**Kick-off memo: camera multirotor for film work**

We build to order, one aircraft per customer, about 20 a year. Film crews now ask for an aircraft that carries a full cinema camera on a stabilised mount, because small drones cannot lift their cameras and helicopters cost too much. I want an electric heavy-lift camera multirotor.

What it must do:
- Carry a 4.6 kg camera set: body with side handle, 24 mm prime lens and focus motor. The body's base is 64 mm wide, with two 1/4-20 holes 18 mm apart.
- Take off below 25 kg, camera included, the limit of EASA's open category.
- Hover for 9 minutes (0.15 h) on no more than 4.4 kW.
- Fly on the crews' own packs: 44.4 V, 10 Ah, 2.4 kg, 92 x 83 x 190 mm, 90 A plug.
- Keep flying after any one motor fails.
- Pan without end, tilt from 30° up to straight down, and hold the horizon through 30° of bank. Pan and tilt reach 120°/s within a second.
- Keep the landing gear out of a level picture at every pan angle.
- Survive landings with 1 m/s of sink and 1 m/s of drift.
- Stand in a van bay 950 x 950 mm and 1,150 mm high, made ready by one person without unplugging motors.
- Let one person take off the camera mount, and put it back, without holding it up while tightening screws.
- Work outdoors in dry weather, -5 to 40 °C.

It sells at about €25,000 without camera and packs, so material, bought units and machining must stay within €11,000. There is no money for moulds or dies.

We have a small assembly shop with printers and bench tools. Local suppliers weld, cast, bend and cut sheet, mould rubber and plastics, lay up composites, mill, turn, and make circuit boards. Motor parts, electronics and standard hardware come from catalogues.

---

**What 25 kg leaves me**

The mass limit rules everything. The camera set takes 4.6 kg. One pack gives 444 Wh; even at 22.5 kg and about 3.8 kW, 80% of its charge lasts under 6 minutes. Three packs would take me past 27 kg. So there are two, in parallel: 888 Wh x 0.8 / 4.4 kW = 9.7 minutes. My budget is 4.8 kg of packs, 4.5 of motors and propellers, 3.9 of gimbal, 1.9 of electronics and wiring, 1.8 each for hub and landing gear, and 1.66 for arms. With the camera that is 24.96 kg, or 245 N.

**Eight rotors on four arms**

Four large rotors are the simplest layout, but a dead motor would drop the aircraft. Eight in a flat ring survive that, but with 534 mm propellers 560 mm apart the ring is 1.46 m across and has eight arms to fold. I put two opposed rotors on each of four arms, with a motor diagonal of 1.06 m. The lower rotor works in the upper one's wake, and I accept that loss.

Each arm lifts 61 N in the hover. One propeller alone should lift 90 N at 6,200 rpm, so its partner can take over. Four ideal 534 mm discs need 245^1.5 / √(2 x 1.225 x 0.896) = 2.6 kW, which leaves 41% of the 4.4 kW for losses. With 457 mm propellers the same share of losses would bring it to 5.1 kW.

In the hover each motor takes 550 W. At about 3,950 rpm that is at most 1.33 N m, against 1.4 rated and 2.6 peak. The stators are bought; the bases, bells, rings and shafts are turned to our drawings. An 8 mm shaft runs in two 698 bearings, with the inner rings clamped so that thrust has a solid path both ways.

**Arms that fold with their wires in**

Both motors at full thrust put 180 N on an arm. At the mouth of its socket, 265 mm inboard, a 35 x 32 carbon tube sees 180 x 265 / 1,268 mm³ = 38 MPa. The bore also carries both motor looms.

Arms that pull off would need their motors unplugged, so these fold 70° down about an M5 bolt. Lift presses the inboard tongue onto a floor in the arm root, and a hand lever on an M5 thread clamps it there. Its 1.2 kN at 34 mm gives 41 N m; a landing at 3 g asks about 13.

The motor plates are 4 mm thick for stiffness. Two blades at 6,200 rpm pass 207 times a second, and a plate that cracks in resonance can throw a motor, so the motors should rock a fifth above the blades, at about 250 Hz. On plates of 3.42 mm I estimate 216 Hz, which is too close. Stiffness grows with the cube of the thickness, so 4 mm gives 216 x (4 / 3.42)^1.5 = 273 Hz, or about 250 Hz if a third of the give lies in clamps and tube. Before release the motors on a finished arm must be tapped on the bench. Below 250 Hz the plates must grow again, and only 0.04 kg is left for that. Upper and lower blades also cross four times a turn, which in the hover is 4 x 3,950 / 60 = 263 times a second, just where the motors may rock. So the arm must also be run at hover speed with a vibration sensor on its plates, and if they ring there, their thickness must change before release.

**A hub of sheet**

Two plates 38 mm apart hold the roots, and eight speed controllers, 34 mm wide, stand on edge between them. They stand in pairs with 12 mm of air, and average 12 A of their 80 A in the hover. Whether that air keeps them cool enough at 40 °C isn't shown yet; if not, the plates need larger windows beside them.

Carbon laminate would suit these plates, but the cost aim decides against routing it. I use laser-cut 7075-T6, mostly 1.9 mm, and cut windows to recover mass. Blocks are milled from 6061-T6, posts and round pieces turned, and lead guides, aerial arms and skid tees printed in PA12. Carbon tube is bought to length. None of this needs tooling.

**Legs out of the picture**

Fixed legs would cross the picture whenever the camera pans sideways. Four bought retract units swing two pairs of legs 75° outward. The raised skids then lie about 356 mm above the lens and at most 900 mm from it, or 22° up. With a picture 14 mm high, a 24 mm lens sees 16° up. A pair of legs weighs on its pivots with about 1.6 N m (0.15 kg of tube at 0.34 m, 0.16 kg of skid, caps and tees at 0.63 m, and the sockets). Its two units give 3 N m running.

The worst landing should put about 67 N m on a unit whose end lock holds 90. Each unit hangs on its own 6.35 mm rail of 7075, which is also the spring. At the inner retract holes 27 mm of width remains: 67 N m / (27 x 6.35² / 6) = 370 MPa, against a yield near 500. That takes the moment at the pivot. The ground's upward push has 48 mm more lever at these holes and 96 mm more at the hub's outer screw, and holes and laser-cut edges start cracks. Both sections have to be worked out for repeated landings before release, and the rail thickened if they fall short. A thicker rail is a stiffer spring and lands harder, so the load on the end locks must then be worked out again. A stay would unload the rail but get in the way of the swing.

**Holding the horizon**

A geared servo with 0.1° of play moves the picture 24 x 0.00175 = 0.04 mm on the sensor, several pixels. So all three axes are gearless, and for cost they share one drive: a 60 x 16 mm stator, two 6805 bearings and an absolute encoder. It gives 0.8 N m rated and 2.2 peak.

- Pan turns 8.5 kg at a radius of gyration of about 0.18 m. Reaching 120°/s in a second takes 0.28 x 2.1 = 0.59 N m.
- Roll carries about 6.5 kg. A balance error of 5 mm asks 0.32 N m, and the same acceleration about 0.28.
- Tilt carries about 5.5 kg: 0.27 N m for the same error and 0.17 to accelerate.

Balance is therefore essential. The elbow slides on the boom for pan, the cross-tube clamps and uprights serve roll and height, and a slot under the camera serves tilt.

Roll loads its bearings most: at 3 g, 6.5 kg about 0.25 m ahead gives 48 N m. Over 29.5 mm between bearings that is 1.6 kN, and 1.8 kN on the front one with the weight added. A 6805 stands about 2.6 at rest. The beam and side tubes carry the camera between the tilt drive and a small idler bearing.

Endless pan needs a slip ring. Motor current through it would need a large one, so the gimbal has its own 14.8 V pack and the ring carries only video. Roll and tilt pass their leads through hollow shafts or round them with slack.

The gimbal hangs from a plate that rests on ten rubber dampers above the deck. Its spigot is pushed up until a sprung pin catches it; then one bolt clamps the collar. That bolt also lies in a notch of the spigot, so a slack clamp cannot drop the camera.

**Wires and building order**

A distribution board joins the packs and feeds the controllers and three regulators. Either 5 V regulator runs the avionics. The main rail has no fuse, because a blown one would drop the aircraft.

The lower hub plate is loaded first, then rails, deck posts and wiring, and the upper plate closes it. Motors are built and balanced on the bench, and complete arms bolt in. Deck, legs, gimbal and camera follow, and propellers and packs come last. The upper hub plate lifts off with gear and deck in place, since each side of a rail block has its own screws.

**Check against the memo**

- Camera set of 4.6 kg: its fit is met, with a 96 mm wide stage under the 64 mm base and a 45 mm slot for the two screws 18 mm apart. Lifting it depends on the power test below.
- Below 25 kg: to be weighed; my mass budget says 24.96 kg. A heavier camera breaks it.
- 4.4 kW and 9 minutes: to be tested; 9.7 minutes if the power holds.
- The crews' packs: met, as two side by side take 230 x 190 mm of a 244 x 200 mm tray, but both are needed. The hover draws 99 A and one plug carries 90, so a lost pack means landing at once. How long one plug bears 99 A must be measured, because it limits the flying height.
- One motor out: to be tested; 61 N needed, about 90 available. The partner then gives about 2.6 x 61 / 90 = 1.8 N m, above its rated 1.4, so the pilot must land soon. How many minutes the winding lasts at that load is still open; if they are too few to land in, the stators must grow.
- Camera angles: missed for a picture straight down in a bank with the camera panned sideways; met with the aircraft level, and for bank with the camera facing ahead. Pan is endless, tilt runs from 60° up to 90° down, and roll 45° each way. With the camera panned sideways, bank uses up tilt. At 30° of bank the upper stop leaves 60 - 30 = 30° up, where one at 45° would leave 15°, but the lower stop leaves only 60° down. It would have to stand at 90 + 30 = 120° down, which the model doesn't have: near 110° the camera's foot would pass about 2 mm under the pan drive's bolts, and the picture lead would run into the idler's tube. Before release I have to work out a lower roll axis that still clears the ground, another way for that lead, and a roll stop turned clear of the longer slot in their shared lid.
- 120°/s within a second: to be tested; the torques above are within rating.
- Gear out of a level picture: met in a level hover only. If the camera tilts up, or the aircraft banks, by more than about 5°, the skids come into view. To clear 30° of bank they would have to stand 16 + 30 = 46° up, far beyond a 75° swing: can the crews live with skids in sideways shots from a steeper bank?
- Landing: to be drop-tested.
- Van bay: met at about 830 x 800 x 1,000 mm, with each upper propeller turned along its arm and each lower one 30° off it. One person can do it, unscrewing one lever and folding one arm at a time.
- Motors stay plugged in, and one person can change the gimbal: met, though one hand must hold the gimbal while the other pulls the latch. With the camera off, that is 3.9 kg.
- Dry weather, -5 to 40 °C: to be tested, with windings and speed controllers measured over a full hover at 40 °C, and the 9 minutes timed at -5 °C, where packs give less. Frame and motors are open, so rain keeps it on the ground.
- €11,000: not costed; bought units, material and machining have to be priced before release. Sheet plates, bought tube and the shared gimbal drive serve it.

The other weak spot is the gimbal's closest pass to legs and aerials, about 9 mm. It needs checking on the first aircraft while the legs swing, with the elbow slid right back and the gimbal pushed aside on its dampers.

design.py (build123d, millimetres) builds the pieces and their assembly, and ends with product, the parts list, where each made piece names the folder of its shop programs. Its other words: bodies: what moves as one, the first standing still; joins: how the copies of a body hold; joints: a tree, each at 0 in the pose drawn; stops: copies that meet at the end of a range; couples: gears, screws, belts and cables; cables: drawn only; order: each copy with the way it comes from, and how far; show: about six seconds of the product at work; yearly: how many are made in a year; spec: the ratings, loads, sizes and flows of such a product; drives: what moves each axis; tools: tool points with their payload; balances: it walks, flies, swims or balances; tolerances: datums, sizes and fits that matter, by piece. Part 1 of 5:

FILE: design.py
"""Heavy-lift coaxial camera multirotor (X8) with retracting legs and a three-axis gimbal. The nose points to -y."""

import functools
import math

from build123d import *


UP = (Align.CENTER, Align.CENTER, Align.MIN)
DOWN = (Align.CENTER, Align.CENTER, Align.MAX)
CUT = Mode.SUBTRACT
PITCH = {2.5: 0.45, 3: 0.5, 4: 0.7, 5: 0.8, 8: 1.25}
CLEAR = {2.5: 2.9, 3: 3.4, 4: 4.5, 5: 5.5}
HEAD_HOLE = 6  # for the head of an M3 screw
PLATE, STIFF_PLATE = 1.9, 2.28
GLUE = 0.2  # play on the diameter of a bonded tube
PRESS = 0.012  # interference of a pressed outer ring; an inner ring has half as much
PUSH = 0.015  # play of a journal that is pushed into its bearing
PIN_PRESS, PIN_PLAY = 0.02, 0.1  # a dowel is pressed into one piece and slips into the other
STRETCH = 0.03  # rubber caps and bushes grip by this share of their diameter
PINCH = 0.25  # each half of a tube clamp stops this short of the tube's axis; 0.6 N m on its M3 screws grips without crushing
LEAD = 0.4  # lead-in chamfers
THREAD = 8  # depth of a blind M3 thread
SEAM = 0.8  # width and depth of the seams between covers

# Landing gear
SKID_D, SKID_BORE, SKID_L = 16, 14, 592
SKID_CAP_D, SKID_CAP_L, SKID_CAP_DEEP = 30, 42, 30
LEG_D, LEG_BORE, LEG_L = 28, 26, 642  # length from the pivot to the skid's axis
LEG_LEAN, LEG_OFFSET, LEG_X, LEG_Y, LEG_SWING = 14, 7, 251, 70, 75
LEG_Z = SKID_CAP_D / 2 + LEG_L * math.cos(math.radians(LEG_LEAN)) + LEG_OFFSET * math.sin(math.radians(LEG_LEAN))
LEG_SOCKET_D, LEG_SOCKET_L, LEG_SOCKET_DROP, LEG_SPIGOT_L, LEG_SOCKET_HOLLOW = 32, 38, 23, 40, 23
STUB_D, STUB_L, STUB_SCREW = 16, 24, 17
TEE_D, TEE_H, TEE_SEAT, TEE_SLEEVE_D, TEE_SLEEVE_L, TEE_BOSS = 34, 42, 14, 23, 54, 7
TEE_SCREWS, TEE_PILOT = [(22, 14), (22, 35)], 2.5
LEG_TUBE_L = LEG_L - LEG_SOCKET_DROP - LEG_SOCKET_L - TEE_SEAT
RETRACT_TOP, RETRACT_PIN, RETRACT_PIN_BORE, RETRACT_LOCK, RETRACT_TIE_X = 22, 8, 5.5, (8, 11), -55
RETRACT_W, RETRACT_SLOT, RETRACT_THREAD = 34, 16, 10
RETRACT_SCREWS = [(x, y) for x in (-48, -4) for y in (-11, 11)]
RAIL_IN, RAIL_OUT, RAIL_T = 127, 262, 6.35  # each retract has a rail of its own, from under the hub; it is also the leg's spring
RAIL_W, RAIL_END_W, RAIL_WINDOW = 36, 18, (34, 14)
RAIL_Z = LEG_Z + RETRACT_TOP
AERIAL_DROP, AERIAL_KNUCKLE, AERIAL_DISC, AERIAL_BAR, AERIAL_TIES = 100, 82, 26, 14, (-8, 8)
TIE_W, TIE_T = 2.5, 1
WHISKER_D, GUIDE_TUBE_D, GUIDE_TUBE_BORE, GUIDE_TUBE_L, GUIDE_SEAT = 1, 2, 1.2, 150, 16
WHISKER_AIMS = ((16, 36), (28, 40))  # degrees forward of the left, and below the level: the tips stand between the legs, 90 from the nearest propeller
RADIO_SIZE, HOLDER_T, HOLDER_SEATS = (32, 22, 9), 2, ((-40, -7, 19), (-38, -15, 15))  # the seats' upper ends, from the middle of the receiver's top

# Hub
HUB_Z, HUB_GAP = RAIL_Z + RAIL_T, 38
HUB_FLOOR = HUB_Z + PLATE
HUB_ROOF = HUB_FLOOR + HUB_GAP
HUB_TOP = HUB_ROOF + PLATE
HUB_CORNERS = [(178, 45), (142, 108), (110, 140)]  # one quarter of the outline
HUB_WAY, HUB_WAY_Y, HUB_WAY_CORNER = (60, 32), 40, 6  # cable slots fore and aft
POST_D, SPACER_X, SPACER_Y = 6, 21.5, (133, 69)  # the inner four keep the upper plate from buckling
HUB_BRACE, HUB_CORNER = 9, 4  # width of the diagonals from arm to arm, and the corners of the windows
RAIL_BLOCK_L, RAIL_BLOCK_T, RAIL_BOLT_PITCH, RAIL_THREAD = 30, 9, 20, 13
ESC_W, ESC_L, ESC_H, ESC_XY, ESC_GAP = 34, 66, 15, (51, 103), 12  # the two controllers of an arm stand on edge, back to back, with air between them
ESC_X, ESC_TIE_Y = [ESC_XY[0] + s * (ESC_GAP + ESC_H) / 2 for s in (-1, 1)], [ESC_XY[1] + s * 14.5 for s in (-1, 1)]
BULLET_D, BULLET_L, GIMBAL_PLUG = 5.5, 22, (16, 8, 20)  # a mated pair of 4 mm bullets in its sleeve, and what stands out of a mated XT60
PDB_W, PDB_L, PDB_T, PDB_CORNER, PDB_RISE, PDB_HOLE, PDB_HOLES = 148, 104, 2.0, 4, 15, 3.2, (61, 30)  # power distribution board
PDB_PAD_Y, PDB_ESC_PADS, PDB_FUSED_X, PDB_FUSED_PITCH = 46, [(x - 3.5, x + 3.5) for x in ESC_X], (-18, 0, 18), 6
BUNDLE_X, POLE_PITCH = (-14, 14), 13  # each pack's pair comes down behind that of a spare socket, with the plus leads outboard
POLE_PADS = [[(x + math.copysign(POLE_PITCH / 2, x) * s, row * POLE_PITCH / 2 - HUB_WAY_Y) for row in (1, -1) for x in BUNDLE_X] for s in (-1, 1)]
PACK_WIRE_D, SPARE_WIRE_D, ESC_WIRE_D, LOOM_D, PACK_WIRE_HOLE, ESC_WIRE_HOLE = 6.5, 5.5, 3.5, 8, 4.6, 2.6  # 8, 10 and 14 AWG, and three of 14 AWG in a sleeve
SENSOR_D, SENSOR_BORE, SENSOR_H = 19, 9, 9  # a current sensor round the plus lead of each pack
GUIDE_FLANGE, GUIDE_T, GUIDE_TOP, GUIDE_POST, GUIDE_SCREW_X, GUIDE_BOSS = 4, 3, PLATE + 1, 5, 36, 9  # lead guide
TRAY_POST_L, TRAY_POST_XY, TRAY_W, TRAY_L = 44, (93, 90), 244, 200
TRAY_Z = HUB_TOP + TRAY_POST_L
TRAY_TOP = TRAY_Z + PLATE
SHELF_DROP, SHELF_XY, SHELF_W, SHELF_L = 20, (43, 25), 208, 64
SHELF_TOP = TRAY_Z - SHELF_DROP
PACK_W, PACK_H, PACK_L, PACK_X, PACK_PAD = 92, 83, 190, 69, 5
PACK_Z = TRAY_TOP + PACK_PAD
PAD_SIZE, PAD_Y = (76, 20), 76
STRAP_W, STRAP_T = 20, 1.2
MAST_D, MAST_L, MAST_FOOT_H, MAST_SCREW_Y, MAST_SEAT_H = 4, 218, 32, 11, 22
MAST_Z = TRAY_TOP + 6
PUCK_D, PUCK_H = 62, 12
CONTROLLER_X, CONTROLLER_SIZE, TAPE = -142, (68, 54, 19), 5
REGULATOR_SIZE, REGULATOR_X, ACCESSORY_SIZE, GEAR_UNIT_SIZE, MODULE_SIZE = (22, 30, 10), 34, (40, 38, 16), (36, 26, 10), (28, 18, 11)
GEAR_UNIT_Y, RADIO_Y, LAMP_Y = 78, 104, 128

# Arms. With its lever unscrewed, each folds down about its pivot bolt, until its motors lie within the skids' track
ARM_ANGLES = (225, 315, 45, 135)  # front left, front right, rear right, rear left
PIVOT_R, PIVOT_H, PIVOT_HOLE, DIHEDRAL, ARM_REACH, FOLD = 197, 13.5, 5.03, 7.5, 336, 70
ARM_D, ARM_BORE, ARM_START, ARM_L, ARM_PIN_X = 35, 32, 41, 361, 56
ROOT_L, ROOT_W, ROOT_FLAT, ROOT_THREAD, KNOB_X = 62, 38, 20, 7, -34
ROOT_CHANNEL_W, ROOT_FLOOR, ROOT_FLOOR_END, ROOT_SLOT_END = 24.2, 8, -27, -46
ROOT_SCREW_Y, ROOT_DOWEL_X, ROOT_DOWEL_DEEP = 15.5, -41, 7
ROOT_WINDOW = (36, 16)
ROOT_SCREWS = [(x, s * ROOT_SCREW_Y) for x in (-55, -27) for s in (-1, 1)]
ROOT_DOWELS = [(ROOT_DOWEL_X, s * ROOT_SCREW_Y) for s in (-1, 1)]
FOLD_PIN_R, FOLD_PIN_ANGLE, FOLD_SLOT, STOP_PIN_D = 13, 200, 4.3, 4
FOLD_PIN_L, FOLD_PIN_HOLE, FOLD_SCREW_Y, FOLD_SCREW_L, FOLD_THREAD = 36, 4.03, 9, 10, 16  # the pin slips in by hand, and a set screw holds it
SLEEVE_D, SLEEVE_START, SLEEVE_END, SLEEVE_WAY, SLEEVE_FLOOR = 39, 14.5, 71, 33, 18
TONGUE_L, TONGUE_W, TONGUE_TOP, TONGUE_BELLY, TONGUE_KNEE, TONGUE_LEAD = 48, 24, 10, 12.5, (-20.5, -13), 1
TONGUE_WINDOW, TONGUE_WINDOW_X = (35, 12), -9
LOOM_HOLE, LOOM_WAY, LOOM_X = 21, 18.5, 30
KNOB_D, KNOB_H, PADDLE_L, PADDLE_H, PADDLE_T = 12.5, 37.5, 28, 12, 5
KNOB_Z, KNOB_TURNS, KNOB_RING_D, KNOB_RING_DEEP = PIVOT_H + TONGUE_TOP, 9.5, 7.4, 1.9
KNOB_BOLT_L, KNOB_BOLT_SEAT, KNOB_BORE, KNOB_FLATS, KNOB_POCKET_D = 50, 27.5, 5.1, 8.1, 9.8  # for an ISO 4017 M5 bolt
TIP_CLAMP_W, TIP_CLAMP_H, TIP_CLAMP_T, TIP_CLAMP_X, TIP_BOLT_Y = 52, 22, 8, 54, 22
TIP_CLAMP_HOLES = {-TIP_BOLT_Y: CLEAR[3], 0: 3 - PIN_PRESS, TIP_BOLT_Y: CLEAR[3]}
MOTOR_PLATE_L, MOTOR_PLATE_W, MOTOR_PLATE_T = 124, 56, 4  # thick enough for the motor to rock a fifth or more above 207 Hz, the blades' highest passing frequency
END_CAP_D, END_CAP_H, END_CAP_LOBES = 38, 7, 6

# Rotor motors; heights from the motor plate
MOTOR_D, MOTOR_CIRCLE = 70, 35
BASE_D, BASE_RIM_D, BASE_H, BASE_FLOOR, BASE_ROOM = 62, 68, 13, 5, 62
BASE_WINDOW_Z, BASE_WINDOW_H, BASE_WINDOW_SPAN = 8.4, 6.2, 20
TUBE_D, TUBE_SHOULDER_D, TUBE_TOP = 24, 28, 36  # bearing tube
MOTOR_BEARING = (8, 19, 6)  # 698
LOWER_BEARING_Z = 2.5
STATOR_D, STATOR_Z, STATOR_H, SLOTS, POLES, AIR_GAP = 62, 16, 15, 24, 28, 0.4
RING_Z, RING_TOP, RING_BORE = 13.5, 33.5, 66.8
BELL_TOP, BELL_TOP_D, BELL_SPIGOT, BELL_ROOF, BELL_ROOM = 48, 62, 2, 2.5, 60
BELL_STEPS = ((11, TUBE_TOP + 1), (15, BELL_TOP - 6.5), (27, BELL_TOP - BELL_ROOF))  # diameter and height of the hub's steps; it bears on the inner ring only
BASE_AIR_IN, BASE_AIR_OUT, BASE_SPOKE = 31, 59, 9
BELL_WINDOW_Z, BELL_WINDOW_H, BELL_WINDOW_SPAN, BELL_END_D, BELL_END_ANGLE = 40.5, 6, 8, 6.5, 15
WINDOW_CUTTER, WINDOW_PATH = 16, 36.5  # the disc that cuts the vents, and the radius that its axis runs on
SHAFT_HEAD_D, SHAFT_HEAD_H, SHANK_D, SHAFT_END, SHAFT_THREAD, SHAFT_LEAD, SPACER_D = 12, 2, 8.5, LOWER_BEARING_Z + 0.8, 10, 0.3, 11
SHAFT_HOLLOW, SHAFT_HOLLOW_L, SHAFT_WASHER = 4.5, 28, 1.6
ADAPTER_D, ADAPTER_H, ADAPTER_FOOT, ADAPTER_CIRCLE, STUD_D, STUD_L = 28, 10, 4, 20, 8, 25
DRIVE_PINS, DRIVE_PIN_DEEP, PELLET_D, PELLET_L, PELLET_DEEP, PELLET_Z = [(0, -10), (0, 10)], 6, 3, 4, 4.3, 30.5
PROP_R, PROP_PITCH, PROP_HUB_D, PROP_HUB_H = 267, 178, 30, 15  # 21 x 7 inch
# radius, chord, thickness, steepest angle, height of the chord's middle over the hub's middle
BLADE = [(9, 20, 12, 14, 0), (24, 29, 10, 26, 0), (42, 42, 7, 28, 0), (65, 51, 5.5, 28, 0), (95, 53, 4.8, 28, 1), (135, 49, 4, 28, 2),
         (180, 41, 3.2, 28, 3), (220, 31, 2.4, 28, 4), (250, 20, 1.7, 28, 4.5), (PROP_R, 7, 1, 28, 5)]
NUT_D, NUT_H, NUT_THREAD, NUT_WASHER, TOMMY_D, TOMMY_Z = 17, 20, 10.5, 1.6, 4, 13
BLADE_ANGLES = (11, 276, 341, 91, 172, 345, 173, 45)  # upper and lower blade of each arm, from the arm's direction
FOLD_BLADE = 30  # turned so far from the arm's line, the lower propeller folds in clear of the leg

# Deck
DECK_POST_D, DECK_POST_L, DECK_POST_X, DECK_THREAD, DECK_TOMMY, DECK_TOMMY_D = 10, 128.5, 135, 14, 24, 3.2
RAIL_SCREW_X = DECK_POST_X + RAIL_BOLT_PITCH
DECK_TOP = RAIL_Z - DECK_POST_L
DECK_W, DECK_L, DECK_BEAM, DECK_TIE = 292, 180, 38, 10
DAMPER_H, DAMPER_NECK, DAMPER_LIP = 11, 11, 15
DAMPERS = [(x, y) for x in (-97, -70, 0, 70, 97) for y in (-70, 70)]
FLOAT_W, FLOAT_L = 218, 164
FLOAT_Z = DECK_TOP + DAMPER_H
SENDER_SIZE, SENDER_XY, SENDER_RISE, SENDER_PLUG_SIZE = (74, 108, 17), (59, -30), 13, (6, 4, 20)
RECEIVER_D, RECEIVER_H, RECEIVER_LUG, RECEIVER_STUDS, RECEIVER_WAY, RECEIVER_THREAD, RECEIVER_SLIT = 54, 41, 32, 16, 30, 9, 3.5
RECEIVER_LUG_H = 24  # above it the collar is round
TOAD_D, TOAD_H, TOAD_SEAT, TOAD_BORE, TOAD_FLANGE_D, TOAD_FLANGE_T, TOAD_CIRCLE, TOAD_CLOCK = 36, 40, 31, 27, 60, 4, 50, 20
TOAD_SHOULDER_D, TOAD_TIP_D, TOAD_CONE, RECEIVER_LEAD, RECEIVER_SEAT = 42, 29, 7, 1, TOAD_SEAT + 0.5
CATCH_Y, CATCH_Z, CATCH_HOLE, CATCH_NOTCH, CATCH_PLAY, CATCH_THREAD_X = -17.5, 8, 5.2, 5.4, 0.05, 11  # the release bolt, from the receiver's axis and underside
LATCH_Z, LATCH_GAP, LATCH_HOLE, KEY_Z = 14, 0.75, 4.5, 20  # the sprung latch pin behind, and the key that runs in the slit in front
LATCH_D, LATCH_PITCH, LATCH_PIN, LATCH_TRAVEL, LATCH_THREAD, LATCH_HEX, LATCH_KNOB = 8, 1, 4, 4, 15, (10, 5), (18, 17)  # index plunger M8x1
OUTPUT_T, PILOT = 5, 1

# Gimbal drive, the same for pan, roll and tilt
DRIVE_D, DRIVE_H, DRIVE_FLANGE, DRIVE_FLOOR, DRIVE_BACK, DRIVE_WAY = 73, 48, 4, 15, 1.5, 10
DRIVE_BOSS_TOP, DRIVE_BOSS_D, COIL_ROOM = 17, 43, 57.2  # the back bearing stands in a boss within the windings, so that its steel keeps off the encoder's magnet
BACK_POCKET_R, BACK_POCKET_W, BACK_POCKET_DEEP, BACK_POCKETS = 26, 10.5, 12.5, ((-15, 15), (65, 115), (245, 295))
FINS, FIN_START, FIN_PITCH, FIN_GROOVE, FIN_ROOT_D = 9, 9, 3.4, 2, 69.6
DEEP_FINS, DEEP_FIN_ROOT_D = range(2, 7), 64  # between the pockets of the back and the threads of the lid
LOBES, LOBE_R, LOBE_D = 6, 42, 10
DRIVE_SCREWS = [(x, y) for x in (-19, 19) for y in (-16, 16)]
DRIVE_THREAD, DRIVE_LEAD_X, DRIVE_LEAD_D = 9, 24.5, 6
DRIVE_BEARING = (25, 37, 7)  # 6805
PILOT_SEAT, WAVE_T, WAVE_PRESS, AXLE_STOP = DRIVE_BEARING[0] + 0.05, 2, 0.2, 0.8  # pushed inward, the shaft's nose lands on the back wall before the spring is flat
GIMBAL_STATOR_D, GIMBAL_GAP_D, GIMBAL_STACK_Z, GIMBAL_STACK, GIMBAL_COIL, GIMBAL_ROTOR_BORE, GIMBAL_SLOTS, GIMBAL_POLES = 60, 43, 20.5, 16, 4.5, 33, 18, 20
LID_SPIGOT, LID_BOSS, LID_BOSS_D, LID_CIRCLE, LID_THREAD, LID_SINK_D, LID_SINK, LID_DOWEL_DEEP, LID_DOWEL_HOLE = 2.5, 4.5, 43, 65.2, 7, 5, 2, 5, 2.2
ROLL_RANGE, TILT_RANGE = (-45, 45), (-60, 90)
STOP_R, STOP_SLOT, STOP_DEEP, STOP_PAD_D, STOP_BEYOND, STOP_PIN_OUT = 24.5, 5, 3.5, 4.96, 3, 5.5  # a pin runs in an arc slot of the lid, and meets a rubber pad 3 degrees beyond the range
ROLL_STOP_ANGLE, TILT_STOP_ANGLE = -20, 180  # where the pin lies in the lid with the camera level
AXLE_OUT, AXLE_BORE, AXLE_CIRCLE = 4, 12.6, 19
MAGNET_BORE, MAGNET_D, MAGNET_Z, MAGNET_H = 15, 24, 2.8, 6
ENCODER_X, ENCODER_SIZE, ENCODER_T, ENCODER_Z, ENCODER_HOLE, ENCODER_PLUG_X = -23, (21, 20), 1.0, 6, 2.7, -30  # the board lies face outward in a pocket of the housing's back
ENCODER_SCREWS, ENCODER_THREAD = [(-22, -6.5), (-22, 6.5)], 6
HOOD_SIZE, HOOD_WALL, HOOD_WAY, HOOD_SCREWS, HOOD_THREAD = (12, 15, 6), 1.5, 8, [(-29, -13.5), (-29, 13.5)], 5.5  # the pocket's cover, with a hood over the plug
ENCODER_LEAD_D, HOOD_X, COVER_T, COVER_LAP, COVER_LIP = 2.5, -29.3, 3.5, 1.3, 1
SLIP_Z, SLIP_L, SLIP_STUB = 6, 26, 5
DRIVE_FACE = DRIVE_H + AXLE_OUT - PILOT  # where the driven piece begins
PAN_Z = FLOAT_Z - RECEIVER_H + TOAD_SEAT - TOAD_H - OUTPUT_T - DRIVE_FACE
CAGE_POSTS = [(54, 16), (78, 46), (66, 78), (30, 78)]  # so shallow that it pans inside the tips of the video aerials

# Gimbal frame
BOOM_D, BOOM_BORE, BOOM_FRONT = 30, 28, -28
BOOM_CLAMP_W, BOOM_CLAMP_H, BOOM_CLAMP_T = 46, 17.5, 8
BOOM_BOLT, BOOM_PAIR = DRIVE_SCREWS[-1]
BOOM_CLAMP_HOLES, ELBOW_CLAMP_HOLES = {-BOOM_BOLT: CLEAR[3], BOOM_BOLT: CLEAR[3]}, {-BOOM_BOLT: CLEAR[3], BOOM_BOLT: 3}
BOOM_Z = PAN_Z - BOOM_CLAMP_H
ROLL_Z, ROLL_POSE, TILT_Y = 236, 9, -56  # so low that the balanced camera clears the boom by 10 at every tilt and roll
BEAM_Y, BEAM_T, BEAM_MID, BEAM_HALF, BEAM_END_H, BEAM_H, BEAM_FLAT, BEAM_WEB, BEAM_WAY = 214, 20, -22, 172, 17, 33, 55, 3.5, 12
POST_Y = TILT_Y + BEAM_Y + BEAM_T + DRIVE_FACE + BOOM_CLAMP_H
POST_FOOT = ROLL_Z - 36
# The boom stops short of the post, and the elbow falls between them: at every pan it clears the legs and their aerials by 9 or more
ELBOW_ALONG, ELBOW_DOWN = (-140, -90), (-2, -64)  # clamps on boom and post, from where their axes cross
ELBOW_TRAVEL, CATCH_ROOM = 10, 3.2  # to balance pan the elbow slides so far back, where its clamp meets a cross bolt, and 30 forward; 1 kg less of camera asks 8 forward
BOOM_CATCH = POST_Y + ELBOW_ALONG[1] + BOOM_CLAMP_T / 2 + ELBOW_TRAVEL + CATCH_ROOM
BOOM_L, POST_L = round(BOOM_CATCH + 8 - BOOM_FRONT), round(BOOM_Z + 6 - POST_FOOT)
POST_CATCHES = (BOOM_Z + ELBOW_DOWN[1] + 9, ROLL_Z - 29)  # cross bolts: the post cannot slide out of slack elbow clamps, nor the roll drive off the post
BOARD_PLATE_W, BOARD_PLATE_H, GCU_Z, GCU_SIZE = 56, 122, 70, (56, 50, 16)
GIMBAL_PACK_SIZE, GIMBAL_PACK_Y = (24, 104, 34), POST_Y - 92  # it hangs under the boom's clamps, between the elbow plates
SIDE_D, SIDE_BORE, BEAM_CAP_W, BEAM_CAP_H, BEAM_CAP_EAR, BEAM_CAP_BOLT = 25, 23, 45, 15, 6, 18.5
SIDE_TIES, SIDE_BUNDLES = (95, 150), (3, 8)  # cable ties round each side tube, and the leads that they hold under it
IDLER_X, DRIVE_TUBE_X = BEAM_MID - BEAM_HALF, BEAM_MID + BEAM_HALF
IDLER_D, IDLER_NECK, IDLER_END, IDLER_SPIGOT, IDLER_T, IDLER_WAY = 26, 14.5, 22, 30, 9, 13.5
IDLER_BEARING = (8, 16, 5)  # 688
MOUNT_ROOM, MOUNT_SEAT, MOUNT_END, MOUNT_HALF = 37.3, 42, 72, 16
MOUNT_STEP_X, MOUNT_HOLLOW = 44, 20
UPRIGHT_D, UPRIGHT_BORE, UPRIGHT_X, UPRIGHT_TOP, UPRIGHT_L = 18, 16, (-160, 100), 38, 180
UPRIGHT_PLAY, UPRIGHT_CATCH = 0.05, 32  # a cross bolt lands on the clamp when the pinch screws are slack
CAGE_CLAMP_FACE, CAGE_CLAMP_BACK, CAGE_CLAMP_W, CAGE_CLAMP_Z, CAGE_LUG, CAGE_WEB, CAGE_SLIT, CAGE_PINCH_X = 20, 18, 28, (-29, 22), 8, 5, 2.6, -13.5
TILT_BACK = UPRIGHT_X[1] + CAGE_CLAMP_FACE + DRIVE_FACE
MOUNT_TUBE_Z = TILT_BACK - DRIVE_FLANGE - DRIVE_TUBE_X
CROSS_Y, CROSS_Z, FOOT_T, FOOT_H, FOOT_HOLE, FOOT_HOLE_X, FOOT_LIP = 32, -98, 22, 22, 11, 16.5, 2
CROSS_L = UPRIGHT_X[1] - UPRIGHT_X[0] + FOOT_T - 2 * FOOT_LIP
RAIL_CLAMP_L, RAIL_CLAMP_H, RAIL_CLAMP_T, RAIL_CLAMP_X, RAIL_CLAMP_BOLT, STAGE_SCREW_Y = 88, 10, 8, 30, 18, 7
STAGE_CLAMP_HOLES = {-RAIL_CLAMP_BOLT: CLEAR[3], RAIL_CLAMP_BOLT: CLEAR[3]}
SADDLE_HOLES = dict.fromkeys((-RAIL_CLAMP_BOLT, -STAGE_SCREW_Y, STAGE_SCREW_Y, RAIL_CLAMP_BOLT), 3)
STAGE_W, STAGE_FRONT, STAGE_BACK, STAGE_T, STAGE_SLOT, STAGE_SINK = 96, -84, 48, 4.76, 6.8, 2
STAGE_Z = CROSS_Z + RAIL_CLAMP_H

# Camera set: its place from the crossing of roll and tilt axes, where it is balanced about all three, and its lengths from that place
LENS_X, CAMERA_Y, LENS_Z, LENS_FRONT, LENS_D = -14, 36.5, 14.5, -180, 114
CAMERA_W, CAMERA_FRONT, CAMERA_BACK, CAMERA_TOP, CAMERA_BEVEL, RISER_W, RISER_H = 112, -55, 102, 95.5, 28, 64, 28
MOUNT_SCREWS = [(x, z) for x in (-42, 42) for z in (-42, 53)]
CAMERA_FOOT, CAMERA_SCREWS = STAGE_Z + STAGE_T, (-41, -23)
ROD_D, ROD_X, ROD_Z, ROD_L, ROD_Y, BRACKET_T, BRACKET_W, BRACKET_SCREW = 15, 20, -57.5, 70, -59, 16, 24, 7
MODULE, RING_TEETH, PINION_TEETH, GEAR_W, GEAR_Y, BACKLASH = 0.8, 136, 50, 8, -134, 0.1
FOCUS_SEAT_D, PINION_BORE, PINION_HUB_D, PINION_HUB_L, FOCUS_ANGLE, FOCUS_RANGE = 100, 6, 22, 8, 5, 150
FOCUS_GEAR_BORE = FOCUS_SEAT_D + 0.1
FOCUS_X = LENS_X + MODULE * (RING_TEETH + PINION_TEETH) / 2 * math.cos(math.radians(FOCUS_ANGLE))
FOCUS_Z = LENS_Z + MODULE * (RING_TEETH + PINION_TEETH) / 2 * math.sin(math.radians(FOCUS_ANGLE))


# Helpers

def four(x, y):
    return [(-x, -y), (x, -y), (x, y), (-x, y)]


def polar(r, angle):
    return (r * math.cos(math.radians(angle)), r * math.sin(math.radians(angle)))


def ring_of(circle, count, start=45):
    return [polar(circle / 2, start + 360 * k / count) for k in range(count)]


def half_section(outside, inside=None):
    """The sketch of a turned piece. Points are (radius, z), rising; (radius, z, r) is reached by a convex arc."""
    inside = inside or [(0, outside[0][1]), (0, outside[-1][1])]
    points = [*outside, *inside[::-1], outside[0]]
    with BuildSketch(Plane.XZ) as sketch:
        with BuildLine():
            for a, b in zip(points, points[1:]):
                if math.dist(a[:2], b[:2]) > 1e-6:
                    RadiusArc(a[:2], b[:2], -b[2]) if len(b) > 2 else Line(a[:2], b[:2])
        make_face()
    return sketch.sketch


def outline(points, radius=0):
    """A polygon with rounded corners, for use in another sketch."""
    with BuildSketch() as sketch:
        area = sum(a[0] * b[1] - a[1] * b[0] for a, b in zip(points, [*points[1:], points[0]]))
        Polygon(*(points if area > 0 else points[::-1]), align=None)
        if radius:
            fillet(sketch.vertices(), radius)
    return sketch.sketch


def windows(*shapes, radius=HUB_CORNER, sides=((1, 1),)):
    """Cuts these polygons from the current sketch, once for each pair of signs."""
    for sx, sy in sides:
        for points in shapes:
            add(outline([(sx * x, sy * y) for x, y in points], radius), mode=CUT)


def box_of(x0, y0, x1, y1):
    return [(x0, y0), (x1, y0), (x1, y1), (x0, y1)]


QUARTERS, LEFT_RIGHT, FORE_AFT = four(1, 1), ((-1, 1), (1, 1)), ((1, -1), (1, 1))


def drill_depth(size, depth):
    return depth + 4 * PITCH[size]


def hole(d, depth):
    """A hole from each current location, against its z."""
    Cylinder(d / 2, depth, align=DOWN, mode=CUT)


def blind(d, depth):
    """A drilled hole, with the drill's point beyond its depth."""
    hole(d, depth)
    with Locations((0, 0, -depth)):
        Cone(0, d / 2, 0.3 * d, align=DOWN, mode=CUT)


def tapped(size, depth):
    """A blind thread, with its tap drill running on beyond it."""
    hole(size, depth)
    hole(size - PITCH[size], drill_depth(size, depth))


def lead_in(d, size=LEAD):
    """A chamfer at the mouth of a hole, from each current location."""
    Cone(d / 2, d / 2 + size, size, align=DOWN, mode=CUT)


def arc_slot(r, start, end, width):
    """The sketch of a slot round the origin, anticlockwise between the centres of its ends."""
    with BuildSketch() as sketch:
        SlotArc(Edge.make_circle(r, start_angle=start, end_angle=end), width)
    return sketch.sketch


def facing(at, way):
    return Plane(at, z_dir=way).location


def band(inner, thickness):
    """The sketch of a strap drawn round a shape."""
    with BuildSketch() as sketch:
        add(inner)
        offset(amount=thickness)
        add(inner, mode=CUT)
    return sketch.sketch


def tube(d, bore, length):
    with BuildPart() as part:
        Cylinder(d / 2, length, align=UP)
        Cylinder(bore / 2, length, align=UP, mode=CUT)
    return part.part


def case(size, corner=3, edge=1):
    with BuildPart() as part:
        with BuildSketch():
            RectangleRounded(size[0], size[1], corner)
        extrude(amount=size[2])
        if edge:
            chamfer(part.faces().sort_by(Axis.Z)[-1].edges(), edge)
    return part.part


def post_profile(d, length):
    return [(d / 2 - 0.3, 0), (d / 2, 0.3), (d / 2, length - 0.3), (d / 2 - 0.3, length)]


def post(d, length, size, depth):
    """A round post, tapped at both ends."""
    with BuildPart() as part:
        revolve(half_section(post_profile(d, length)), Axis.Z)
        with Locations(Pos(0, 0, length), Rot(180, 0, 0)):
            tapped(size, depth)
    return part.part


def clamp_half(width, height, thick, bore, holes, tubes=(0,), corner=0.5):
    """Half a tube clamp: the tubes run along z, the holes along y; one of 3 is an M3 thread."""
    with BuildPart() as part:
        with BuildSketch() as side:
            with Locations((0, (height + PINCH) / 2)):
                Rectangle(width, height - PINCH)
            chamfer(side.vertices().group_by(Axis.Y)[-1], corner)
            with Locations(*[(x, 0) for x in tubes]):
                Circle(bore / 2, mode=CUT)
        extrude(amount=thick / 2, both=True)
        for x, d in holes.items():
            with Locations(facing((x, height, 0), (0, 1, 0))):
                hole(d, height)
    return part.part


# Standard parts

@functools.cache
def make_cap_screw(d, length):
    head, key = {2.5: (4.5, 2), 3: (5.5, 2.5), 4: (7, 3), 5: (8.5, 4), 6.35: (9.5, 4.76)}[d]
    with BuildPart() as part:
        revolve(half_section([(0.38 * d, -length), (d / 2, 0.12 * d - length), (d / 2, 0), (head / 2, 0), (head / 2, 0.9 * d), (0.45 * head, d)]), Axis.Z)
        with BuildSketch(Plane.XY.offset(d)):
            RegularPolygon(key / 2, 6, major_radius=False)
        extrude(amount=-0.55 * d, mode=CUT)
    return part.part


@functools.cache
def make_button_screw(d, length):
    head, key, high = 1.9 * d, {2.5: 1.5, 3: 2, 4: 2.5, 5: 3}[d], 0.55 * d
    with BuildPart() as part:
        revolve(half_section([(0.38 * d, -length), (d / 2, 0.12 * d - length), (d / 2, 0), (head / 2, 0), (head / 2, 0.15 * high), (0.42 * d, high, d)]), Axis.Z)
        with BuildSketch(Plane.XY.offset(high)):
            RegularPolygon(key / 2, 6, major_radius=False)
        extrude(amount=-0.6 * high, mode=CUT)
    return part.part


def make_hex_bolt(d, length, flats, head):
    with BuildPart() as part:
        revolve(half_section([(0.38 * d, -length), (d / 2, 0.12 * d - length), (d / 2, 0)]), Axis.Z)
        with BuildSketch():
            RegularPolygon(flats / 2, 6, major_radius=False)
        extrude(amount=head)
    return part.part


@functools.cache
def make_lock_nut(d):
    flats, body, high = {3: (5.5, 2.4, 4), 5: (8, 4.7, 6.2)}[d]
    with BuildPart() as part:
        with BuildSketch():
            RegularPolygon(flats / 2, 6, major_radius=False)
        extrude(amount=body)
        Cylinder(0.47 * flats, high, align=UP)
        Cylinder(d / 2, high, align=UP, mode=CUT)
    return part.part


def make_thin_nut(d, flats, high):
    with BuildPart() as part:
        with BuildSketch():
            RegularPolygon(flats / 2, 6, major_radius=False)
            Circle(d / 2, mode=CUT)
        extrude(amount=high)
    return part.part


def make_pin(d, length):
    with BuildPart() as part:
        revolve(half_section([(0.4 * d, 0), (d / 2, 0.1 * d), (d / 2, length - 0.1 * d), (0.4 * d, length)]), Axis.Z)
    return part.part


def make_stud(d, length):
    with BuildPart() as part:
        Cylinder(d / 2, length, align=DOWN)
    return part.part


def make_set_screw(d, length):
    with BuildPart() as part:
        Cylinder(d / 2, length, align=DOWN)
        with BuildSketch():
            RegularPolygon(d / 4, 6, major_radius=False)
        extrude(amount=-d / 2, mode=CUT)
    return part.part


def raceway(r, width):
    return [(r, width / 2 - 0.8), (r - 0.5, width / 2 - 0.5), (r - 0.5, width / 2 + 0.5), (r, width / 2 + 0.8)]


def make_inner_ring(bore, d, width):
    land = bore / 2 + 0.16 * (d - bore)
    with BuildPart() as part:
        revolve(half_section([(land, 0), *raceway(land, width), (land, width)], [(bore / 2, 0), (bore / 2, width)]), Axis.Z)
    return part.part


def make_outer_ring(bore, d, width):
    shield, race = bore / 2 + 0.16 * (d - bore) + 0.05, d / 2 - 0.14 * (d - bore)
    with BuildPart() as part:
        revolve(half_section([(d / 2, 0), (d / 2, width)], [(race, 0), (race, 0.3), (shield, 0.3), *raceway(shield, width), (shield, width - 0.3), (race, width - 0.3), (race, width)]), Axis.Z)
    return part.part


def make_wave_washer(bore, d, thick, height):
    """Three waves."""
    rims = [Edge.make_spline([(*polar(size / 2, a), (height - thick) * math.sin(math.radians(1.5 * a)) ** 2) for a in range(0, 360, 15)], periodic=True) for size in (bore, d)]
    with BuildPart() as part:
        add(Solid.extrude(Face.make_surface_from_curves(*rims), (0, 0, thick)))
    return part.part


def make_cable_bush(hole_d, bore, length, lip):
    """Rubber; its lip lies on z = 0."""
    r = hole_d * (1 + STRETCH) / 2
    with BuildPart() as part:
        revolve(half_section([(r - 0.5, -length), (r, 1 - length), (r, 0), (lip / 2, 0), (lip / 2, 1.5)], [(bore / 2, -length), (bore / 2, 0.5), (bore / 2 + 1, 1.5)]), Axis.Z)
    return part.part


def make_o_ring(bore, cord):
    with BuildPart() as part:
        Torus((bore + cord) / 2, cord / 2)
    return part.part


def make_latch_body():
    with BuildPart() as part:
        Cylinder(LATCH_D / 2, LATCH_THREAD, align=DOWN)
        chamfer(part.edges().group_by(Axis.Z)[0], 0.6)
        with BuildSketch():
            RegularPolygon(LATCH_HEX[0] / 2, 6, major_radius=False)
        extrude(amount=LATCH_HEX[1])
        Cylinder(LATCH_PIN / 2 + 0.03, 4 * LATCH_THREAD, mode=CUT)
    return part.part


def make_latch_pin():
    r, low, tip, (knob, high) = LATCH_PIN / 2, LATCH_HEX[1] + 0.3, -LATCH_THREAD - LATCH_TRAVEL, LATCH_KNOB
    with BuildPart() as part:
        revolve(half_section([(r - 0.3, tip), (r, tip + 0.3), (r, low), (0.31 * knob, low), (0.31 * knob, low + 0.35 * high), (knob / 2, low + 0.6 * high), (knob / 2, low + 0.72 * high), (0, low + high, 14)]), Axis.Z)
    return part.part


def make_cable_tie(bundle, head):
    """Drawn tight round the sketch of a bundle, with its head at this place."""
    with BuildPart() as part:
        extrude(band(bundle, TIE_T), TIE_W / 2, both=True)
        with Locations(head):
            Box(5, 4.5, 4.7, align=(Align.CENTER, Align.MAX, Align.CENTER))
    return part.part


# Hub

SPACERS = [at for y in SPACER_Y for at in four(SPACER_X, y)]


def hub_outline():
    right = [*[(x, -y) for x, y in HUB_CORNERS[::-1]], *HUB_CORNERS]
    return outline([*right, *[(-x, -y) for x, y in right]], 8)


def at_roots(points):
    """Points of an arm root, on all four diagonals."""
    return [tuple((Rot(0, 0, a) * Pos(PIVOT_R + x, y)).position)[:2] for a in ARM_ANGLES for x, y in points]


def hub_plate_sketch():
    """What both plates share. They are cut to bands from rail block to rail block and from arm root to arm root."""
    with BuildSketch() as sketch:
        add(hub_outline())
        with Locations(*at_roots(ROOT_SCREWS), *SPACERS):
            Circle(CLEAR[3] / 2, mode=CUT)
        with Locations(*four(DECK_POST_X, LEG_Y), *four(RAIL_SCREW_X, LEG_Y)):
            Circle(CLEAR[4] / 2, mode=CUT)
    return sketch.sketch


def side_window(start):
    return [(start, -58), (161, -58), (170, -42), (170, 42), (161, 58), (start, 58)]


def make_lower_hub_plate():
    with BuildPart() as part:
        with BuildSketch():
            add(hub_plate_sketch())
            with Locations(*four(*PDB_HOLES)):
                Circle(CLEAR[3] / 2, mode=CUT)
            with Locations(*[p for s in (-1, 1) for x in ESC_X for y in ESC_TIE_Y for p in four(x + s * (ESC_H + TIE_T) / 2, y)]):
                RectangleRounded(2.6, TIE_W + 2.5, 0.8, mode=CUT)  # for the cable ties
            with Locations(*at_roots(ROOT_DOWELS[:1])):
                Circle((3 + PIN_PLAY) / 2, mode=CUT)
            for angle, at in zip(ARM_ANGLES, at_roots(ROOT_DOWELS[1:])):
                with Locations(at):
                    SlotCenterToCenter(1, 3 + PIN_PLAY, rotation=angle + 90, mode=CUT)
            apex = HUB_BRACE / math.sqrt(2)
            windows([(0, apex), (62 - apex, 62), (apex - 62, 62)], box_of(-23, 76, 23, 126), sides=FORE_AFT)
            windows([(apex, 0), (56, apex - 56), (56, 56 - apex)], side_window(66), sides=LEFT_RIGHT)
        extrude(amount=PLATE)
    return part.part


def make_upper_hub_plate():
    with BuildPart() as part:
        with BuildSketch():
            add(hub_plate_sketch())
            with Locations(*four(*TRAY_POST_XY), (-GUIDE_SCREW_X, -HUB_WAY_Y), (GUIDE_SCREW_X, -HUB_WAY_Y)):
                Circle(CLEAR[3] / 2, mode=CUT)
            with PolarLocations(PIVOT_R, 4, ARM_ANGLES[0]):
                RectangleRounded(-2 * ROOT_SLOT_END, TONGUE_W + 1, 3, mode=CUT)  # lever and tongue swing up through these
            with Locations((0, -HUB_WAY_Y), (0, HUB_WAY_Y)):
                RectangleRounded(*HUB_WAY, HUB_WAY_CORNER, mode=CUT)
            windows(side_window(66), box_of(-106, -58, -66, 58), box_of(-16, -126, 16, -80))
            windows([(-114, 30), (-170, 30), (-170, 42), (-161, 58), (-114, 58)], sides=FORE_AFT)  # round the flight controller
            windows([(28, 80), (70, 80), (78, 88), (78, 114), (94, 130), (28, 130)], sides=QUARTERS)  # air for the speed controllers
        extrude(amount=PLATE)
    return part.part


def make_hub_spacer():
    return post(POST_D, HUB_GAP, 3, THREAD)


def make_rail_block():
    """It stands along y between the hub plates, and passes the moment of a leg from the gear rail into both. Each has screws of its own, so the hub opens with gear and deck in place."""
    with BuildPart() as part:
        with BuildSketch():
            Rectangle(RAIL_BLOCK_L, HUB_GAP)
            SlotOverall(HUB_GAP - 14, 9, rotation=90, mode=CUT)
        extrude(amount=RAIL_BLOCK_T / 2, both=True)
        with Locations(*[facing((x, y, 0), (0, y, 0)) for x, y in four(RAIL_BOLT_PITCH / 2, HUB_GAP / 2)]):
            tapped(4, RAIL_THREAD)
    return part.part


def make_lead_guide():
    """It lines the front slot from below. Each battery lead has a hole of its own, and a cable tie holds each bundle to a ribbed post."""
    (w, l), span = HUB_WAY, POLE_PITCH + PACK_WIRE_D
    ears, leads = [(-GUIDE_SCREW_X, 0), (GUIDE_SCREW_X, 0)], [(x, y + HUB_WAY_Y) for pads in POLE_PADS for x, y in pads]
    with BuildPart() as part:
        with BuildSketch():
            RectangleRounded(w + 2 * GUIDE_FLANGE, l + 2 * GUIDE_FLANGE, HUB_WAY_CORNER + GUIDE_FLANGE)
        extrude(amount=-GUIDE_T)
        with BuildSketch():
            RectangleRounded(w - 0.5, l - 0.5, HUB_WAY_CORNER)
        extrude(amount=GUIDE_TOP)
        with Locations(*ears):
            Cylinder(4, GUIDE_BOSS, align=DOWN)
            hole(TEE_PILOT, GUIDE_BOSS)
        with Locations(*[(x, y, GUIDE_TOP) for x, y in leads]):
            hole(PACK_WIRE_D + 0.5, GUIDE_TOP + GUIDE_T)
        with Locations(*[(x, 0, GUIDE_TOP) for x in BUNDLE_X]):
            Box(span, 2.5, GUIDE_POST, align=UP)
            Box(2.5, span, GUIDE_POST, align=UP)
    return part.part


def make_lead_tie():
    span = POLE_PITCH + PACK_WIRE_D
    with BuildSketch() as bundle:
        RectangleRounded(span, span, PACK_WIRE_D / 2)
    return make_cable_tie(bundle.sketch, (0, -(span + TIE_T) / 2, 0))


def make_tray_post():
    return post(POST_D, TRAY_POST_L, 3, THREAD)


def make_battery_tray():
    with BuildPart() as part:
        with BuildSketch():
            RectangleRounded(TRAY_W, TRAY_L, 8)
            with Locations(*four(*TRAY_POST_XY), *four(*SHELF_XY), (0, -MAST_SCREW_Y), (0, MAST_SCREW_Y)):
                Circle(CLEAR[3] / 2, mode=CUT)
            with Locations(*[(s * (PACK_X + k * (PACK_W + STRAP_T) / 2), 0) for s in (-1, 1) for k in (-1, 1)]):
                RectangleRounded(3, STRAP_W + 3, 1, mode=CUT)
            windows([(-17, 18), (17, 18), (17, 66), (29, 66), (29, 92), (-29, 92), (-29, 66), (-17, 66)], sides=FORE_AFT)
            windows([(34, -66), (111, -66), (111, 66), (34, 66), (34, 42), (49, 29), (49, -29), (34, -42)], sides=LEFT_RIGHT)
        extrude(amount=PLATE)
    return part.part


def make_sensor_shelf():
    with BuildPart() as part:
        with BuildSketch():
            RectangleRounded(SHELF_W, SHELF_L, 6)
            with Locations(*four(*SHELF_XY)):
                Circle(CLEAR[3] / 2, mode=CUT)
            windows(box_of(50, -27, 99, 27), box_of(22, -17, 42, 17), sides=LEFT_RIGHT)
        extrude(amount=PLATE)
    return part.part


def make_distribution_board():
    with BuildPart() as part:
        with BuildSketch():
            RectangleRounded(PDB_W, PDB_L, PDB_CORNER)
            with Locations(*four(*PDB_HOLES)):
                Circle(PDB_HOLE / 2, mode=CUT)
            with Locations(*POLE_PADS[0], *POLE_PADS[1]):
                Circle(PACK_WIRE_HOLE / 2, mode=CUT)
            with Locations(*[at for pair in PDB_ESC_PADS for x in pair for at in four(x, PDB_PAD_Y)]):
                Circle(ESC_WIRE_HOLE / 2, mode=CUT)
        extrude(amount=PDB_T)
    return part.part


def make_speed_controller():
    with BuildPart() as part:
        with BuildSketch(Plane.XZ):
            with Locations((0, ESC_H / 2)):
                RectangleRounded(ESC_W, ESC_H, 3)
            with Locations((0, ESC_H)):
                with GridLocations(4, 1, 7, 1):
                    Rectangle(1.8, 5, mode=CUT)  # heat sink
        extrude(amount=ESC_L / 2, both=True)
    return part.part


def make_controller_tie():
    with BuildSketch() as bundle:
        with Locations((0, (ESC_W - PLATE) / 2)):
            RectangleRounded(ESC_H, ESC_W + PLATE, 0.4)
    return make_cable_tie(bundle.sketch, (0, -PLATE - TIE_T / 2, 0))


def make_phase_plug():
    """Three bullet pairs. Apart, they pass the arm's cable ways one after the other, beside the second loom."""
    with BuildPart() as part:
        with PolarLocations(0.56 * BULLET_D, 3, 90):
            Cylinder(BULLET_D / 2, BULLET_L, align=UP)
    return part.part


def make_flight_controller():
    with BuildPart() as part:
        add(case(CONTROLLER_SIZE, 4, 1.5))
        with Locations((-CONTROLLER_SIZE[0] / 2, 0, 8), (CONTROLLER_SIZE[0] / 2, 0, 8)):
            Box(8, 40, 9, mode=CUT)  # servo sockets
    return part.part


def whisker_seats():
    """The upper end of each guide tube, its z along the tube."""
    return [Pos(at) * Rot(0, 0, forward) * Rot(0, -90 - down, 0) for at, (forward, down) in zip(HOLDER_SEATS, WHISKER_AIMS)]

def make_whisker_holder():
    """It stands on the control receiver, and holds a stiff tube round each whisker aerial, so that neither can blow into a propeller."""
    (w, l, _), (x, y, z) = RADIO_SIZE, HOLDER_SEATS[0]
    with BuildPart() as part:
        with BuildSketch():
            RectangleRounded(w, l, 2)
        extrude(amount=HOLDER_T)
        with BuildSketch(Plane.XZ.offset(-y)):
            add(outline([(0, 0), (x - 2, 0), (x - 10, z - 10), (x - 4, z - 5), (x + 6, 6), (0, HOLDER_T)]))
        extrude(amount=4)
        with BuildSketch(Plane.YZ.offset(x - 6)):
            add(outline([(y, 4), (y - 13, 4), (y - 13, z - 10), (y, z - 6)]))
        extrude(amount=3)
        with Locations(*whisker_seats()):
            Cylinder(3, GUIDE_SEAT, align=UP)
        with Locations(*whisker_seats()):
            Cylinder((GUIDE_TUBE_D + GLUE) / 2, 3 * GUIDE_SEAT, mode=CUT)
    return part.part


def make_pack_cells():
    with BuildPart() as part:
        with BuildSketch(Plane.XZ):
            with Locations((0, PACK_H / 2)):
                RectangleRounded(PACK_W - 1.6, PACK_H - 1.6, 2.2)
        extrude(amount=PACK_L / 2 - 0.8, both=True)
    return part.part


def make_pack_sleeve():
    """Shrink wrap, drawn in over both ends."""
    with BuildPart() as part:
        with BuildSketch(Plane.XZ):
            with Locations((0, PACK_H / 2)):
                RectangleRounded(PACK_W, PACK_H, 3)
        extrude(amount=PACK_L / 2, both=True)
        add(make_pack_cells(), mode=CUT)
        with BuildSketch(Plane.XZ):
            with Locations((2, PACK_H / 2 + 1)):
                RectangleRounded(PACK_W - 13, PACK_H - 15, 24)
        extrude(amount=PACK_L, both=True, mode=CUT)
    return part.part


def make_pack_strap():
    with BuildSketch() as bundle:
        with Locations((0, (PACK_H - PACK_PAD - PLATE) / 2)):
            RectangleRounded(PACK_W, PACK_H + PACK_PAD + PLATE, 0.5)
    with BuildPart() as part:
        extrude(Plane.XZ * band(bundle.sketch, STRAP_T), STRAP_W / 2, both=True)
    return part.part


def make_strap_buckle():
    with BuildPart() as part:
        add(case((35, STRAP_W + 6, 22), 3, 2))
        with Locations((-8, 0, 13), (8, 0, 13)):
            Box(11, STRAP_W + 6, 9, mode=CUT)
    return part.part


def make_pack_plug():
    """An XT90 pair, mated."""
    with BuildPart() as part:
        with BuildSketch():
            add(outline([(-10.5, -5), (7, -5), (10.5, -2), (10.5, 2), (7, 5), (-10.5, 5)], 0.8))
        extrude(amount=16, both=True)
        with Locations(*[facing((x, 0, 16 * s), (0, 0, s)) for x in (-5.5, 5.5) for s in (-1, 1)]):
            hole(PACK_WIRE_D + 0.5, 4)
    return part.part


def make_lead_plug(size):
    """A small keyed plug pair, mated, along z."""
    w, h, length = size
    with BuildPart() as part:
        with BuildSketch():
            add(outline([(-w / 2, -h / 2), (w / 2 - h / 3, -h / 2), (w / 2, -h / 6), (w / 2, h / 6), (w / 2 - h / 3, h / 2), (-w / 2, h / 2)], 0.6))
        extrude(amount=length)
    return part.part


def make_outlet_plug():
    """An EC5 socket."""
    with BuildPart() as part:
        with BuildSketch():
            RectangleRounded(21, 10, 3)
        extrude(amount=13, both=True)
        with Locations((-5, 0, 13), (5, 0, 13)):
            hole(5, 12)
        with Locations(*[facing((x, 0, -13), (0, 0, -1)) for x in (-5, 5)]):
            hole(SPARE_WIRE_D + 0.1, 5)
    return part.part


MAST_FLANGE = 4
MAST_FOOT_OUT = [(15, 0), (15, MAST_FLANGE), (6, MAST_FLANGE), (6, MAST_FOOT_H - 3), (4, MAST_FOOT_H)]
MAST_SEAT_OUT = [(3, 0), (3.5, 0.5), (3.5, MAST_SEAT_H - 9), (13, MAST_SEAT_H - 3), (13, MAST_SEAT_H)]
MAST_SEAT_DEEP = 16


def make_mast_foot():
    with BuildPart() as part:
        revolve(half_section(MAST_FOOT_OUT), Axis.Z)
        with Locations((0, 0, MAST_FOOT_H)):
            hole(MAST_D + 0.1, MAST_FOOT_H - (MAST_Z - TRAY_TOP))
        with Locations((0, -MAST_SCREW_Y, MAST_FLANGE), (0, MAST_SCREW_Y, MAST_FLANGE)):
            hole(3, MAST_FLANGE)
    return part.part


def make_mast_seat():
    with BuildPart() as part:
        revolve(half_section(MAST_SEAT_OUT), Axis.Z)
        with Locations(Rot(180, 0, 0)):
            hole(MAST_D + 0.1, MAST_SEAT_DEEP)
    return part.part


def make_satellite_antenna():
    r = PUCK_D / 2
    with BuildPart() as part:
        revolve(half_section([(16, 0), (r, 4, 60), (r, 6), (0, PUCK_H, 90)]), Axis.Z)
    return part.part


# Arms

def root_opening():
    """Where the floor ends, for the belly of the tongue."""
    with BuildSketch() as sketch:
        RectangleRounded(-2 * ROOT_FLOOR_END, ROOT_CHANNEL_W, 5)
    return sketch.sketch


def make_arm_root():
    """A clevis with a floor. Thrust presses the arm's tongue onto the floor, and the lever clamps it there."""
    nose = math.degrees(math.atan2(HUB_GAP - PIVOT_H, -ROOT_FLAT) - math.acos(PIVOT_H / math.hypot(ROOT_FLAT, HUB_GAP - PIVOT_H)))
    x, z = polar(PIVOT_H, nose)
    folded = FOLD_PIN_ANGLE - FOLD + math.degrees((FOLD_SLOT - STOP_PIN_D) / 2 / FOLD_PIN_R)
    with BuildPart() as part:
        with BuildSketch(Plane.XZ):
            add(outline([(-ROOT_L, 0), (0, 0), (x, PIVOT_H + z), (-ROOT_FLAT, HUB_GAP), (-ROOT_L, HUB_GAP)]))
            with Locations((0, PIVOT_H)):
                Circle(PIVOT_H)
                Circle(PIVOT_HOLE / 2, mode=CUT)
                add(arc_slot(FOLD_PIN_R, folded, FOLD_PIN_ANGLE + 3, FOLD_SLOT), mode=CUT)
            with Locations((-39, HUB_GAP / 2)):
                SlotOverall(*ROOT_WINDOW, mode=CUT)
        extrude(amount=ROOT_W / 2, both=True)
        with Locations((0, 0, ROOT_FLOOR)):
            Box(4 * ROOT_L, ROOT_CHANNEL_W, HUB_GAP, align=UP, mode=CUT)
        extrude(root_opening(), ROOT_FLOOR, mode=CUT)
        with Locations(*[facing((x, y, z), (0, 0, z - 1)) for x, y in ROOT_SCREWS for z in (0, HUB_GAP)]):
            tapped(3, ROOT_THREAD)
        with Locations(*[facing((x, y, 0), (0, 0, -1)) for x, y in ROOT_DOWELS]):
            blind(3 - PIN_PRESS, ROOT_DOWEL_DEEP)
        with Locations((KNOB_X, 0, ROOT_FLOOR)):
            hole(5, ROOT_FLOOR)
    return part.part


SOCKET_OUT = [(SLEEVE_D / 2 - 1, -TONGUE_L), (SLEEVE_D / 2, 1 - TONGUE_L), (SLEEVE_D / 2, SLEEVE_END - 0.6), (SLEEVE_D / 2 - 0.6, SLEEVE_END)]
SOCKET_IN = [(0, -TONGUE_L), (0, SLEEVE_FLOOR), (SLEEVE_WAY / 2, SLEEVE_FLOOR), (SLEEVE_WAY / 2, ARM_START), ((ARM_D + GLUE) / 2, ARM_START),
             ((ARM_D + GLUE) / 2, SLEEVE_END - LEAD), ((ARM_D + GLUE) / 2 + LEAD, SLEEVE_END)]


def in_socket(out, high):
    """The socket's x and z of a point that lies so far outboard of the pivot and above it in flight."""
    cos, sin = polar(1, DIHEDRAL)
    return out * sin - high * cos, out * cos + high * sin


def on_tongue(out, y=0):
    """A place on the tongue's top, so far outboard of the pivot, with its z up."""
    (x, z), (dx, dz), (ox, oz) = in_socket(out, TONGUE_TOP), in_socket(0, 1), in_socket(1, 0)
    return Plane((x, y, z), x_dir=(ox, 0, oz), z_dir=(dx, 0, dz))


FOLD_PIN_X, FOLD_PIN_Z = polar(FOLD_PIN_R, FOLD_PIN_ANGLE)


def make_arm_socket():
    """The arm runs along z from the pivot; x is down, y along the pivot bolt. Upside down, the tongue would not lie on the root's floor."""
    sole, far = ROOT_FLOOR - PIVOT_H, -TONGUE_L - 12
    to_sleeve = lambda high: in_socket((SLEEVE_START - high * math.sin(math.radians(DIHEDRAL))) / math.cos(math.radians(DIHEDRAL)), high)
    under = [in_socket(far, sole), in_socket(TONGUE_KNEE[0], sole), in_socket(TONGUE_KNEE[1], -TONGUE_BELLY), to_sleeve(-TONGUE_BELLY)]
    over = [in_socket(far, TONGUE_TOP), to_sleeve(TONGUE_TOP)]
    with BuildPart() as part:
        revolve(half_section(SOCKET_OUT, SOCKET_IN), Axis.Z)
        with BuildSketch(Plane.YZ):  # cheeks, with a lead-in
            for s in (-1, 1):
                add(outline([(s * y, z) for y, z in ((TONGUE_W / 2 - TONGUE_LEAD, -TONGUE_L), (TONGUE_W / 2, TONGUE_LEAD - TONGUE_L), (TONGUE_W / 2, SLEEVE_START), (SLEEVE_D, SLEEVE_START), (SLEEVE_D, -TONGUE_L))]))
        extrude(amount=SLEEVE_D, both=True, mode=CUT)
        with BuildSketch(Plane.XZ):
            for face, out in ((under, SLEEVE_D), (over, -SLEEVE_D)):
                with BuildSketch() as relief:
                    add(outline([*face, (out, SLEEVE_START), (out, far)]))
                    fillet([v for v in relief.vertices() if any(math.dist((v.X, v.Y), corner) < 0.01 for corner in face[1:])], 5)
            Circle(PIVOT_HOLE / 2)
            with Locations(in_socket(FOLD_PIN_X, FOLD_PIN_Z)):
                Circle(FOLD_PIN_HOLE / 2)
        extrude(amount=SLEEVE_D, both=True, mode=CUT)
        with BuildSketch(on_tongue(TONGUE_WINDOW_X)):
            RectangleRounded(*TONGUE_WINDOW, 5)
        extrude(amount=-HUB_GAP, mode=CUT)
        with Locations(on_tongue(FOLD_PIN_X, FOLD_SCREW_Y)):
            hole(3, FOLD_THREAD)
            hole(3 - PITCH[3], HUB_GAP)
        x, z = in_socket(FOLD_PIN_X, FOLD_PIN_Z)
        with Locations(*[facing((x, s * TONGUE_W / 2, z), (0, s, 0)) for s in (-1, 1)]):
            lead_in(FOLD_PIN_HOLE)
        with Locations(on_tongue(KNOB_X)):
            hole(CLEAR[5], HUB_GAP)
            hole(KNOB_RING_D, KNOB_RING_DEEP)
        with Locations(facing((SLEEVE_D / 2, 0, LOOM_X), (1, 0, 0))):
            hole(LOOM_HOLE, 9)
        with Locations(facing((SLEEVE_D / 2, 0, ARM_PIN_X), (1, 0, 0))):
            hole(3 + PIN_PLAY, 4)
    return part.part


def knob_pocket():
    """Its two flats drive the bolt's hexagon."""
    with BuildSketch() as sketch:
        Circle(KNOB_POCKET_D / 2)
        Rectangle(KNOB_D, KNOB_FLATS, mode=Mode.INTERSECT)
        fillet(sketch.vertices().filter_by(lambda v: abs(v.Y) > 1), 1.7)
    return sketch.sketch


def make_lock_knob():
    """A lever on a hexagon bolt, which goes through the tongue into the root's floor: 45 N at the paddle clamp with 1.2 kN.
    The bolt is tried in its own root, and bonded in that one of its six positions which leaves the paddle within 30 degrees of the arm when tight."""
    with BuildPart() as part:
        Cylinder(KNOB_D / 2, KNOB_H, align=UP)
        with BuildSketch(Plane.XY.offset(KNOB_H)):
            tip = PADDLE_L - PADDLE_T / 2
            side = math.degrees(math.acos((KNOB_D - PADDLE_T) / 2 / tip))
            (x0, y0), (x1, y1) = polar(KNOB_D / 2, side), polar(PADDLE_T / 2, side)
            add(outline([(x0, -y0), (tip + x1, -y1), (tip + x1, y1), (x0, y0)]))
            with Locations((tip, 0)):
                Circle(PADDLE_T / 2)
        extrude(amount=-PADDLE_H)
        extrude(Plane.XY.offset(KNOB_H) * knob_pocket(), KNOB_BOLT_SEAT - KNOB_H, mode=CUT)
        with Locations((0, 0, KNOB_BOLT_SEAT)):
            hole(KNOB_BORE, KNOB_BOLT_SEAT)
    return part.part
